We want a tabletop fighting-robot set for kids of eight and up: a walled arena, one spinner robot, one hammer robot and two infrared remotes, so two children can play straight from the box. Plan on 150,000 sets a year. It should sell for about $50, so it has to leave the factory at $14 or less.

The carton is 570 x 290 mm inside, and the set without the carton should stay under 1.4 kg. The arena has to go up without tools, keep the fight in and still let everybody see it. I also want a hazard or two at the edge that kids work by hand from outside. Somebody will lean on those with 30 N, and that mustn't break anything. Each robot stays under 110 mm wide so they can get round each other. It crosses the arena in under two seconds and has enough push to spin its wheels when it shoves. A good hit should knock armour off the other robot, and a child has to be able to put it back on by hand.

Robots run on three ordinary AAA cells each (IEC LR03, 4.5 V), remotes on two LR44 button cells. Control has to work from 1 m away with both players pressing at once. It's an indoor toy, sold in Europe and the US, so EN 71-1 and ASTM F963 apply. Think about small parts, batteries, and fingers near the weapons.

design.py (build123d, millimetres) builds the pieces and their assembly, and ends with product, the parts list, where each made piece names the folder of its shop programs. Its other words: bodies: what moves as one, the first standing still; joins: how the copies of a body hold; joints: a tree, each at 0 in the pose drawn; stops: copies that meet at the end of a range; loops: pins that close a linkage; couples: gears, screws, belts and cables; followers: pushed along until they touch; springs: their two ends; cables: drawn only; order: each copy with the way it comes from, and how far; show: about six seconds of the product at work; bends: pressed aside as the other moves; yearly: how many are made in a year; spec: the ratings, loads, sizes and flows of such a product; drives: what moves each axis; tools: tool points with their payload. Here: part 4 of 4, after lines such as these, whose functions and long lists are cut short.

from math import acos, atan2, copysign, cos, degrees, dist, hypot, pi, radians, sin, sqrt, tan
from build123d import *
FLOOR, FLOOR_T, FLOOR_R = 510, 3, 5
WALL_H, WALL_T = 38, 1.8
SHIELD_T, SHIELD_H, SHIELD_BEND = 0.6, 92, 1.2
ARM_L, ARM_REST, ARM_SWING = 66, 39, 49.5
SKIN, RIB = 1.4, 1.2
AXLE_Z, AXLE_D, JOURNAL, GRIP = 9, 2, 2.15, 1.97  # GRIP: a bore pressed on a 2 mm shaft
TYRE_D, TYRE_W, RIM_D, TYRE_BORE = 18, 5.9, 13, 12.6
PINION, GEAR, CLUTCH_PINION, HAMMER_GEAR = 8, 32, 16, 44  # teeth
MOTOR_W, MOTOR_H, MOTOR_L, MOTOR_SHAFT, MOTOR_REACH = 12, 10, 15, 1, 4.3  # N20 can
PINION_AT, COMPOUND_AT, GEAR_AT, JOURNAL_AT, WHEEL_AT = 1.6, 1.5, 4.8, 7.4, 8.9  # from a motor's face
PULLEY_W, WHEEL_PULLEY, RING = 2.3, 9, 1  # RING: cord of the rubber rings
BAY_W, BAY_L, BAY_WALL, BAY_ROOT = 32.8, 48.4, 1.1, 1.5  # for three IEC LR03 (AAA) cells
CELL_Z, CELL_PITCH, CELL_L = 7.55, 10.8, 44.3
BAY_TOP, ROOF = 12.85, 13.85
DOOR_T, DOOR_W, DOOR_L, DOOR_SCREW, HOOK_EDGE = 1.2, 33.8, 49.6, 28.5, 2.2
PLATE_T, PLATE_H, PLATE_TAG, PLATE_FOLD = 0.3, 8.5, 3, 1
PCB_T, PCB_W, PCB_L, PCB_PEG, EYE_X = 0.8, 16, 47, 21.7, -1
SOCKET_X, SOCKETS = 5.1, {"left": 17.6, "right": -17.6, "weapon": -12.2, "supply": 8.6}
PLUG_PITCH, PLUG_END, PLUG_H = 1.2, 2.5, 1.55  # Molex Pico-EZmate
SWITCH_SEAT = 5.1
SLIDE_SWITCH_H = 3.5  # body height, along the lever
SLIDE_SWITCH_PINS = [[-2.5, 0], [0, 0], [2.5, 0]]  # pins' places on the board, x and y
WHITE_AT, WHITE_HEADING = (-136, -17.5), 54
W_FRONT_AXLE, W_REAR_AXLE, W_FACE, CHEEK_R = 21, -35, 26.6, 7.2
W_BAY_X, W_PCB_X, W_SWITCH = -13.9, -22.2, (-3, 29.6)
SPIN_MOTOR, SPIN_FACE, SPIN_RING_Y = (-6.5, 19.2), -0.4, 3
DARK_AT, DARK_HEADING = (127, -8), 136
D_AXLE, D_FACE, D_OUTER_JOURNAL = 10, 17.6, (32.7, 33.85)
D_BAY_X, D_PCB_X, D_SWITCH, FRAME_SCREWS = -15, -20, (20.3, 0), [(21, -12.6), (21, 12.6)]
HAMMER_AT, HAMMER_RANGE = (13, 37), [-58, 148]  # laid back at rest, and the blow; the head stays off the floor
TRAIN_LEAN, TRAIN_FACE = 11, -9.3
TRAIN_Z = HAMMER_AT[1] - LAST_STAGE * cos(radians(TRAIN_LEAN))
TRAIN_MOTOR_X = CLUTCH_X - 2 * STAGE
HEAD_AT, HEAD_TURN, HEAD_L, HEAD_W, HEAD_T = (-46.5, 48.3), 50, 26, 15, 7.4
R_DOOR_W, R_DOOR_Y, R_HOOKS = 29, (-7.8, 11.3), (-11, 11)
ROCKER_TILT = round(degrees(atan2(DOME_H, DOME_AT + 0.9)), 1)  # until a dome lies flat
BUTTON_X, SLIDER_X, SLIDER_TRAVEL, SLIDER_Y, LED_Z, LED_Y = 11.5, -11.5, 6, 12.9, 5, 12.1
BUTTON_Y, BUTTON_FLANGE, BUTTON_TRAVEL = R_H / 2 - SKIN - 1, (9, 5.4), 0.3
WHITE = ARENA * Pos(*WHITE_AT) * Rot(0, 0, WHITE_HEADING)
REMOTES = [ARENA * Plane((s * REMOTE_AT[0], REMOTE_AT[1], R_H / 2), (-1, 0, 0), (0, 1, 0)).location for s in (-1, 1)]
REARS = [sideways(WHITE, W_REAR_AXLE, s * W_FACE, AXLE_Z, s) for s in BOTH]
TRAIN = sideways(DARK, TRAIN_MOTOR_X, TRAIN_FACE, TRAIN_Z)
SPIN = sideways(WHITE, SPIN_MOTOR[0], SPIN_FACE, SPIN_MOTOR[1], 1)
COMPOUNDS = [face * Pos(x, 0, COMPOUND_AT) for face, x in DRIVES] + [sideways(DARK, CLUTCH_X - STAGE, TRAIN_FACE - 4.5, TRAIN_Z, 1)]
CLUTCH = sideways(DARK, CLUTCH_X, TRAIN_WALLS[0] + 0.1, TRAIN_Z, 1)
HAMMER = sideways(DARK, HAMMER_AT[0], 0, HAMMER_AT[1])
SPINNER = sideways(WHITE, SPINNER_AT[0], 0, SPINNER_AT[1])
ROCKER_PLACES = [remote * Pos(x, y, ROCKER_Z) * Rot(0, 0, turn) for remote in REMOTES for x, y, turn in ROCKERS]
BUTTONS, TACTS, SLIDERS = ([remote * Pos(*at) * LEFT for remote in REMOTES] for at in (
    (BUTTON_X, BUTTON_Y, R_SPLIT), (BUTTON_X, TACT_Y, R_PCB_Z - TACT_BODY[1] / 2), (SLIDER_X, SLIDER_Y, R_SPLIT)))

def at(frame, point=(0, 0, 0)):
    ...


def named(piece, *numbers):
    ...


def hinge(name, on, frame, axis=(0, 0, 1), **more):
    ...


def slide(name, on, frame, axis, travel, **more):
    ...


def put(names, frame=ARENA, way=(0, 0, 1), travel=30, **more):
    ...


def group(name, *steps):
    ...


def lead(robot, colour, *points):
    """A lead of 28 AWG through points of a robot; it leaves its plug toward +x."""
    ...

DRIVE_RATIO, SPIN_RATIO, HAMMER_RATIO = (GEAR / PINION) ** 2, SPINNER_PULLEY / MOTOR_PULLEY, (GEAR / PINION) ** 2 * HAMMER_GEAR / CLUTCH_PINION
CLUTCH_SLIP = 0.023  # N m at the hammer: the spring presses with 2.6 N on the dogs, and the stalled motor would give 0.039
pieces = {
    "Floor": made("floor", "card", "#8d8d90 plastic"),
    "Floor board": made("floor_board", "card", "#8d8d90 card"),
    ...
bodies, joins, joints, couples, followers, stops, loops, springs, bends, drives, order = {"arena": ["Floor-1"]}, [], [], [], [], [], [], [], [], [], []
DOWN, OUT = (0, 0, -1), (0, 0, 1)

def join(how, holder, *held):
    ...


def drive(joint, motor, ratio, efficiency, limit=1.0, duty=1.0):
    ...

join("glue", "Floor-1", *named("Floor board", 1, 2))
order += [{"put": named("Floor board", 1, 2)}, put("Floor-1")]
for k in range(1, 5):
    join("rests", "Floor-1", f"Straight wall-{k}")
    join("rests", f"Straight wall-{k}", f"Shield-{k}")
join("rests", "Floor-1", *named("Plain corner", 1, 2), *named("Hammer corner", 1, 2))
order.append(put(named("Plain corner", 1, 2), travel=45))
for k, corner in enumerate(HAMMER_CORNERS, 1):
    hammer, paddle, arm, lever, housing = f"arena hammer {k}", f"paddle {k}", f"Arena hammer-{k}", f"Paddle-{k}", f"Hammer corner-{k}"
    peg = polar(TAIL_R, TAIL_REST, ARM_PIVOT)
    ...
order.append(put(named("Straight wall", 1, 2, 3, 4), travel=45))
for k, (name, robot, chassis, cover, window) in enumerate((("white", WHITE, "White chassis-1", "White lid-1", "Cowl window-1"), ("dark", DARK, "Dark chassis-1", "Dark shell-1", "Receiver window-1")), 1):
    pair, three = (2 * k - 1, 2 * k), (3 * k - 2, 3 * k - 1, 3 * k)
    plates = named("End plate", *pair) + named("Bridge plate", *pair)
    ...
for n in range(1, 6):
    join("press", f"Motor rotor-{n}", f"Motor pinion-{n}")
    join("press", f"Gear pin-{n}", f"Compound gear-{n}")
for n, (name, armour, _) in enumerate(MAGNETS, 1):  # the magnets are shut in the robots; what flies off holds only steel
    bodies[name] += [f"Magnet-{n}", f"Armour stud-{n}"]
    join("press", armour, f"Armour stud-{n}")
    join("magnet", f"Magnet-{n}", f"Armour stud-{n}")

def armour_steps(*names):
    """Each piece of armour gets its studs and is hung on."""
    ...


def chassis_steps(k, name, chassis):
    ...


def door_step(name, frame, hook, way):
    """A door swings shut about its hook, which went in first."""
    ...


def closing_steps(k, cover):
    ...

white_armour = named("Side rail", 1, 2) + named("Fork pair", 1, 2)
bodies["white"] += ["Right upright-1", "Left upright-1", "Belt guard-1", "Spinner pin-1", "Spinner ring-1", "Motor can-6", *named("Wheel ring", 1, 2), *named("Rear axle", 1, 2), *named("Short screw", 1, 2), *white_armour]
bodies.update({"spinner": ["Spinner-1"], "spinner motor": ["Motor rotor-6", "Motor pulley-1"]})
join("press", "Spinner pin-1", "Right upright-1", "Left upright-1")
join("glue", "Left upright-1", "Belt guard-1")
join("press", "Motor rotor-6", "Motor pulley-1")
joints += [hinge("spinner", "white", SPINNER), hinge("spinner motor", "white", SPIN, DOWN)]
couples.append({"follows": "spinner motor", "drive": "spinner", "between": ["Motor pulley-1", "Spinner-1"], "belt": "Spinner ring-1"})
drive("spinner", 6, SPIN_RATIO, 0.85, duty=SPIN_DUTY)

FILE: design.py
for n, (side, rear) in enumerate(zip(("left", "right"), REARS), 1):
    name, hub = f"white {side} rear wheel", f"Rear wheel-{n}"
    bodies[name] = [hub, f"Tyre-{n + 4}"]
    join("press", hub, f"Tyre-{n + 4}")
    join("press", "White chassis-1", f"Rear axle-{n}")
    joints.append(hinge(name, "white", rear * Pos(0, 0, WHEEL_AT + 4), (0, 0, 1 if side == "left" else -1)))
    couples.append({"follows": name, "drive": f"white {side} wheel", "between": [hub, f"Belt wheel-{n}"], "belt": f"Wheel ring-{n}"})
order += [group("spinner drive", {"put": ["Motor can-6", "Motor rotor-6"]}, put("Motor pulley-1", SPIN, OUT, 6), put("Spinner ring-1", SPIN, OUT, 8), put("Spinner-1", SPINNER, OUT, 20)),
          group("left upright", "Left upright-1", put("Belt guard-1", SPINNER, OUT, 10)),
          group("lid", "White lid-1", put("Cowl window-1", travel=12), put("Right upright-1", travel=45), put("Short screw-2", SPINNER, OUT, 45),
                put("@left upright", SPINNER, DOWN, 50), put("Short screw-1", SPINNER, DOWN, 45), put("@spinner drive", WHITE, DOWN, 50), put("Spinner pin-1", SPINNER, OUT, 60))]
order.append(group("white robot", *chassis_steps(1, "white", "White chassis-1"), *(put(f"Rear axle-{n}", rear, OUT, 15) for n, rear in enumerate(REARS, 1)),
                   *closing_steps(1, "@lid"), *armour_steps(*white_armour)))

# The hammer robot
dark_armour = [*named("Side skirt", 1, 2), "Wedge-1"]
bodies["dark"] += ["Gear frame-1", "Motor can-5", "Pillow block-1", "Square block-1", *named("Long screw", 9, 10), *dark_armour]
bodies.update({"hammer": ["Hammer shaft-1", "Hammer arm-1", "Hammer gear-1", "Hub wheel-1", "Right head half-1", "Left head half-1"], "clutch": ["Clutch shaft-1", "Clutch gear-1", "Clutch collar-1", "Clutch pinion-1", "Clutch spring-1"],
               "hammer gear": ["Compound gear-5", "Gear pin-5"], "hammer motor": ["Motor rotor-5", "Motor pinion-5"]})
join("glue", "Dark shell-1", "Pillow block-1", "Square block-1")
join("press", "Hammer shaft-1", "Hammer arm-1", "Hammer gear-1", "Hub wheel-1")
join("weld", "Right head half-1", "Left head half-1")
join("press", "Clutch shaft-1", "Clutch gear-1", "Clutch collar-1")
joints += [hinge("hammer", "dark", HAMMER, DOWN, range=HAMMER_RANGE), hinge("clutch", "dark", CLUTCH * Pos(0, 0, 5)), hinge("hammer gear", "dark", COMPOUNDS[4] * Pos(0, 0, 3)), hinge("hammer motor", "dark", TRAIN, DOWN)]
couples += [{"follows": "clutch", "drive": "hammer", "ratio": -HAMMER_GEAR / CLUTCH_PINION, "between": ["Clutch pinion-1", "Hammer gear-1"]},
            {"follows": "hammer gear", "drive": "clutch", "ratio": -GEAR / PINION, "between": ["Compound gear-5", "Clutch gear-1"]},
            {"follows": "hammer motor", "drive": "hammer gear", "ratio": -GEAR / PINION, "between": ["Motor pinion-5", "Compound gear-5"]}]
stops += [{"joint": "hammer", "at": end, "between": ["Hub wheel-1", "Dark shell-1"]} for end in HAMMER_RANGE]
drive("hammer", 5, HAMMER_RATIO, 0.65, CLUTCH_SLIP)
order += [group("motor 5", {"put": ["Motor can-5", "Motor rotor-5"]}, put("Motor pinion-5", TRAIN, OUT, 6)),
          group("compound 5", "Compound gear-5", put("Gear pin-5", TRAIN, OUT, 12)),
          group("clutch", "Clutch shaft-1", *(put(f"Clutch {piece}-1", CLUTCH, DOWN, 20) for piece in ("spring", "pinion", "collar", "gear"))),
          group("hammer train", "@motor 5", put("@compound 5", TRAIN, OUT, 12), put("@clutch", CLUTCH, OUT, 20)),
          group("hammer shaft", "Hammer shaft-1", put("Pillow block-1", HAMMER, OUT, 25)),
          group("hammer", "Hammer arm-1", put("Right head half-1", HAMMER, OUT, 8), put("Left head half-1", HAMMER, DOWN, 8), put("Hammer gear-1", HAMMER, OUT, 8), put("Hub wheel-1", HAMMER, DOWN, 8),
                put("@hammer shaft", HAMMER, DOWN, 25), put("Square block-1", HAMMER, OUT, 10)),
          group("shell", "Dark shell-1", put("Receiver window-1", travel=12), put("@hammer"))]
order.append(group("dark robot", *chassis_steps(2, "dark", "Dark chassis-1"), put("Gear frame-1"), put(named("Long screw", 9, 10)), put("@hammer train"),
                   *closing_steps(2, "@shell"), *armour_steps(*dark_armour)))
order += [put("@white robot", travel=60), put("@dark robot", travel=60)]

# The remotes
for k, remote in enumerate(REMOTES, 1):
    pair, board, domes = (2 * k - 1, 2 * k), f"Remote board-{k}", named("Snap dome", *range(4 * k - 3, 4 * k + 1))
    cell_springs, button, channel = named("Remote spring", *pair), f"weapon button {k}", f"channel {k}"
    join("rests", "Floor-1", f"Remote back-{k}", f"Remote front-{k}")
    join("solder", board, f"Weapon switch-{k}", f"Channel switch-{k}", f"Emitter-{k}", *cell_springs)
    join("glue", board, *domes)
    join("glue", f"Remote door-{k}", f"Cell link-{k}")
    join("press", f"Remote back-{k}", f"Door insert-{k + 2}")  # sunk in hot
    join("press", f"Channel lever-{k}", f"Channel slider-{k}")
    bodies.update({button: [f"Weapon button-{k}"], f"plunger {k}": [f"Weapon plunger-{k}"], channel: [f"Channel lever-{k}", f"Channel slider-{k}"]})
    joints += [slide(button, "arena", BUTTONS[k - 1], DOWN, BUTTON_TRAVEL), slide(f"plunger {k}", "arena", TACTS[k - 1], DOWN, BUTTON_TRAVEL), slide(channel, "arena", SLIDERS[k - 1], (1, 0, 0), SLIDER_TRAVEL)]
    followers.append({"joint": f"plunger {k}", "between": [f"Weapon plunger-{k}", f"Weapon button-{k}"], "toward": -1})
    for n, name in zip(pair, (f"drive rocker {k}", f"steering rocker {k}")):
        bodies[name] = [f"Rocker-{n}"]
        joints.append(hinge(name, "arena", ROCKER_PLACES[n - 1], (0, 1, 0), range=[-ROCKER_TILT, ROCKER_TILT]))
        bends += [[dome, f"Rocker-{n}"] for dome in named("Snap dome", 2 * n - 1, 2 * n)]
    order += [group(f"board {k}", board, put(domes, remote, OUT, 5), put([f"Weapon switch-{k}", f"Weapon plunger-{k}"], remote, DOWN, 8), put([f"Channel switch-{k}", f"Channel lever-{k}"], remote, DOWN, 8),
                    put([f"Emitter-{k}", *cell_springs], remote, DOWN, 10), put(f"Channel slider-{k}", remote, (0, 1, 0), 6)),
              group(f"door {k}", f"Remote door-{k}", put(f"Cell link-{k}", remote, OUT, 5)),
              group(f"remote {k}", f"Remote back-{k}", put(f"Door insert-{k + 2}", remote, OUT, 12), put(f"Weapon button-{k}", remote, OUT, 12), put(f"@board {k}", remote, OUT, 12), put(named("Rocker", *pair), remote, OUT, 8), put(f"Remote front-{k}", remote, OUT, 15),
                    put(named("Short screw", 2 * k + 1, 2 * k + 2), remote, DOWN, 18), put(named("Button cell", *pair), remote, DOWN, 10),
                    door_step(f"@door {k}", remote, (0, R_DOOR_Y[1] + HOOK_EDGE, SKIN), -1), put(f"Door screw-{k + 2}", remote, DOWN, 10)),
              put(f"@remote {k}", travel=60)]
order += [put(f"Shield-{k}", travel=20) for k in range(1, 5)]

# Each lead's place across the receiver board, where it leaves its plug
PLUG_WAYS = {"supply": ("minus", "switch a", "switch b", "plus"), **{name: (f"{name} a", f"{name} b") for name in ("left", "right", "weapon")}}
WAYS = {way: SOCKETS[name] + PLUG_PITCH * (k - (len(ways) - 1) / 2) for name, ways in PLUG_WAYS.items() for k, way in enumerate(ways)}


def leads(robot, board_x, routes):
    """One lead along each route, from the plug's way of its name."""
    start = lambda name: (board_x + SOCKET_X + PLUG_END, WAYS[name], ROOF + PCB_T + 0.9)
    return [lead(robot, {"plus": "red", "minus": "black"}.get(name, "blue" if name.endswith("a") else "yellow"), start(name), *route) for name, route in routes.items()]


def bay_tag(bay_x, side):
    return bay_x - side * CELL_PITCH, side * (BAY_L / 2 + PLATE_FOLD + 0.35), ROOF + PLATE_T + 0.1


def motor_tag(x, face, side, k):
    return x + 4 * k, side * (face - MOTOR_L - 0.9), AXLE_Z + 0.9


# Supply of each robot: three AAA cells, 4.5 V, 1.8 A with all three motors stalled, by the four-way plug and a resettable fuse (holds 1.1 A).
# One transistor blocks reversed cells, and a second, which the power switch works by the plug's other two ways, cuts off the whole board.
# Motor rail, 4.5 V: for the left, right and weapon motor each a resettable fuse (holds 0.2 A, trips at 0.5 A; a stall is 0.6 A), a DRV8837 (1.8 A) and a two-way plug.
# Logic rail, 4.2 V, 3 mA: controller and 38 kHz receiver, behind a diode, 22 ohms and 200 uF, which carry them through a motor's start.
# There is no stop button: a released rocker sends a stop packet, and 0.2 s without any packet brakes the motors too.
# A rocker starts at a third of full duty and reaches all of it when held for 0.4 s; steering stays at a third.
# The spinner's driver never goes over half duty, which caps it at 1500 rpm.
# The hammer has no sensor: it strikes for 0.3 s and is drawn back at a third of full duty to its stop, where the clutch may slip.
# Each remote: two LR44 cells, 3 V, 40 mA in pulses, all on its board.
SPIN_TAIL, TRAIN_TAIL, SWITCH_TAG = SPIN_FACE - MOTOR_L - 1.6, TRAIN_FACE + MOTOR_L + 2, SWITCH_SEAT + SLIDE_SWITCH_H + 3.2
cables = leads("white", W_PCB_X, {
    "plus": [(-11.7, 12, 14.9), (-11.2, 15.9, 14.4), (-12, 23, 14.4), (-18, 26.5, 14.5), bay_tag(W_BAY_X, 1)],
    "minus": [(-8, 6.6, 14.4), (0, 5.5, 14.4), (2.5, 0, 14.6), (3.5, -20.4, 14.5), bay_tag(W_BAY_X, -1)],
    "left a": [(-6, 17, 15.4), (3, 14.6, 15.4), (9, 11.2, 14.2), (14.7, 10.8, 12.7), motor_tag(W_FRONT_AXLE, W_FACE, 1, -1)],
    "left b": [(-6, 18.2, 15.4), (3, 15.8, 15.4), (10, 11.8, 15), (20, 10.8, 14.6), motor_tag(W_FRONT_AXLE, W_FACE, 1, 1)],
    "right a": [(-10.6, -18.1, 14.3), (2.9, -17.6, 15.6), (9.9, -12.3, 15), (20, -10.8, 14.6), motor_tag(W_FRONT_AXLE, W_FACE, -1, 1)],
    "right b": [(-10.6, -17.3, 14.3), (3.1, -16.6, 15.7), (9, -11.2, 14.1), (14.7, -10.8, 12.7), motor_tag(W_FRONT_AXLE, W_FACE, -1, -1)],
    # The spinner's motor comes with the lid, so its leads have a loop to plug them in by
    "weapon a": [(-12.6, -13.7, 15.6), (-12, -15.8, 15.7), (-14.3, -27.1, 15.6), (-10.6, -30.4, 14.5), (-6.7, -27.3, 14.8), (-8.5, -19.7, 15.2), (SPIN_MOTOR[0] - 4, SPIN_TAIL, SPIN_MOTOR[1] - 0.7)],
    "weapon b": [(-11.6, -13.7, 14.8), (-11.7, -19.5, 15.5), (-10.7, -27.1, 15.1), (-5.4, -31.9, 15.7), (-1.4, -25.1, 15.6), (-2.1, -20, 14.9), (SPIN_MOTOR[0] + 4, SPIN_TAIL, SPIN_MOTOR[1] - 0.7)],
    "switch a": [(-9, 9, 15), (-6.5, 15, 14.4), (-4, 25, 14.6), (*W_SWITCH, SWITCH_TAG)],
    "switch b": [(-10.6, 10.6, 15), (-9, 16.5, 14.4), (-6.5, 25, 14.6), (W_SWITCH[0] + SLIDE_SWITCH_PINS[0][0], W_SWITCH[1], SWITCH_TAG)]})
cables += leads("dark", D_PCB_X, {
    "plus": [(-9.5, 12, 14.9), (-9, 16, 14.4), (-10.2, 22.9, 14.5), (-17.7, 26.6, 14.5), bay_tag(D_BAY_X, 1)],
    "minus": [(-9.4, 4.8, 16), (-8.8, -2.9, 16.5), (-6.8, -13, 15.6), (-5, -20, 14.6), bay_tag(D_BAY_X, -1)],
    "left a": [(-9.5, 15.1, 15.8), (-8.5, 7, 16), (-6.4, 2, 15.4), (-1, 1.4, 14.6), (9, 1.3, 14.4), motor_tag(D_AXLE, D_FACE, 1, 1)],
    "left b": [(-9, 16.4, 15.8), (-7.6, 8, 15.8), (-5.8, 2.9, 15.8), (-1, 2.2, 14.5), (3.4, 2, 14), motor_tag(D_AXLE, D_FACE, 1, -1)],
    "right a": [(-9, -16.4, 15.2), (-7.5, -7.8, 14.7), (-6, -2.8, 15.6), (-0.8, -2.2, 14.5), (3.5, -2, 14), motor_tag(D_AXLE, D_FACE, -1, -1)],
    "right b": [(-9.5, -15.1, 15.1), (-8.6, -6.9, 14.5), (-6.8, -1.7, 14.9), (-1, -1.5, 15), (9, -1.4, 14.5), motor_tag(D_AXLE, D_FACE, -1, 1)],
    "weapon a": [(-9.4, -11, 16.4), (-8, -4, 17.6), (-7.6, 4.2, 17.6), (-5.3, 8, 17.8), (TRAIN_MOTOR_X - 0.6, TRAIN_TAIL, TRAIN_Z - 4)],
    "weapon b": [(-9.5, -9.7, 16), (-9.1, -3, 17.9), (-8.6, 4, 19), (-5, 8.6, 22), (TRAIN_MOTOR_X - 0.6, TRAIN_TAIL, TRAIN_Z + 3.6)],
    "switch a": [(-9.9, 6.6, 15.2), (-8.8, 1.8, 14.8), (-4.4, -0.5, 14.6), (13, -0.4, 14.5), (17.5, -0.2, 13.2), (*D_SWITCH, SWITCH_TAG)],
    "switch b": [(-9.4, 7.6, 14.8), (-8.1, 2.9, 14.5), (-4, 0.5, 14.6), (13, 0.4, 14.6), (17.5, 1.2, 13), (D_SWITCH[0], D_SWITCH[1] + SLIDE_SWITCH_PINS[2][0], SWITCH_TAG)]})


def run(robot, mm, turn=0):
    """A robot's way along the floor and its turn to the left, with the turns of the wheels that take it there."""
    half_track = WHEEL_AT + TYRE_W / 2 + (W_FACE + PULLEY_W if robot == "white" else D_FACE)
    rolled = lambda side: round(degrees(2 * (mm - side * half_track * radians(turn)) / TYRE_D))
    return {f"{robot}.slide": mm, f"{robot}.turn": turn, f"{robot} left wheel": rolled(1), f"{robot} right wheel": rolled(-1)}


product = {
    "name": "Combat arena with two infrared robots",
    "yearly": 150000,
    "pieces": pieces, "bodies": bodies, "joins": joins, "joints": joints, "couples": couples, "followers": followers, "loops": loops, "stops": stops, "springs": springs, "bends": bends,
    "drives": drives, "cables": cables, "order": order,
    "tools": [{"on": "Right head half-1", "at": at(HAMMER, (*HEAD_AT, 0)), "payload_kg": 0}],
    "show": [
        {"move": {**run("white", 95), **run("dark", 95), "spinner": 1080, "hammer": HAMMER_RANGE[0], "drive rocker 1": ROCKER_TILT, "drive rocker 2": ROCKER_TILT}, "seconds": 1.4},
        {"move": {**run("white", 95, -WHITE_HEADING), **run("dark", 95, 180 - DARK_HEADING), "spinner": 1800, "drive rocker 1": 0, "drive rocker 2": 0, "steering rocker 1": ROCKER_TILT, "steering rocker 2": -ROCKER_TILT}, "seconds": 0.9},
        {"move": {"hammer": HAMMER_RANGE[1], "spinner": 2340, "weapon button 1": BUTTON_TRAVEL, "weapon button 2": BUTTON_TRAVEL, "steering rocker 1": 0, "steering rocker 2": 0}, "seconds": 0.6},
        {"move": {"hammer": 0, "spinner": 3060, "weapon button 2": 0, "arena hammer 1": ARM_SWING, "arena hammer 2": ARM_SWING}, "seconds": 0.9},
        {"move": {**run("white", 95), **run("dark", 95), "spinner": 3780, "arena hammer 1": 0, "arena hammer 2": 0}, "seconds": 0.8},
        {"move": {**run("white", 0), **run("dark", 0), "spinner": 4680, "weapon button 1": 0}, "seconds": 1.4},
    ],
    "spec": {"grams": 1220, "size": [FLOOR, FLOOR, FLOOR_T + WALL_H + SHIELD_H], "volts": 4.5,  # the robots' supply; the remotes have 3 V
             "loads": [{"joint": f"paddle {k}", "newtons": 30} for k in (1, 2)]},
}
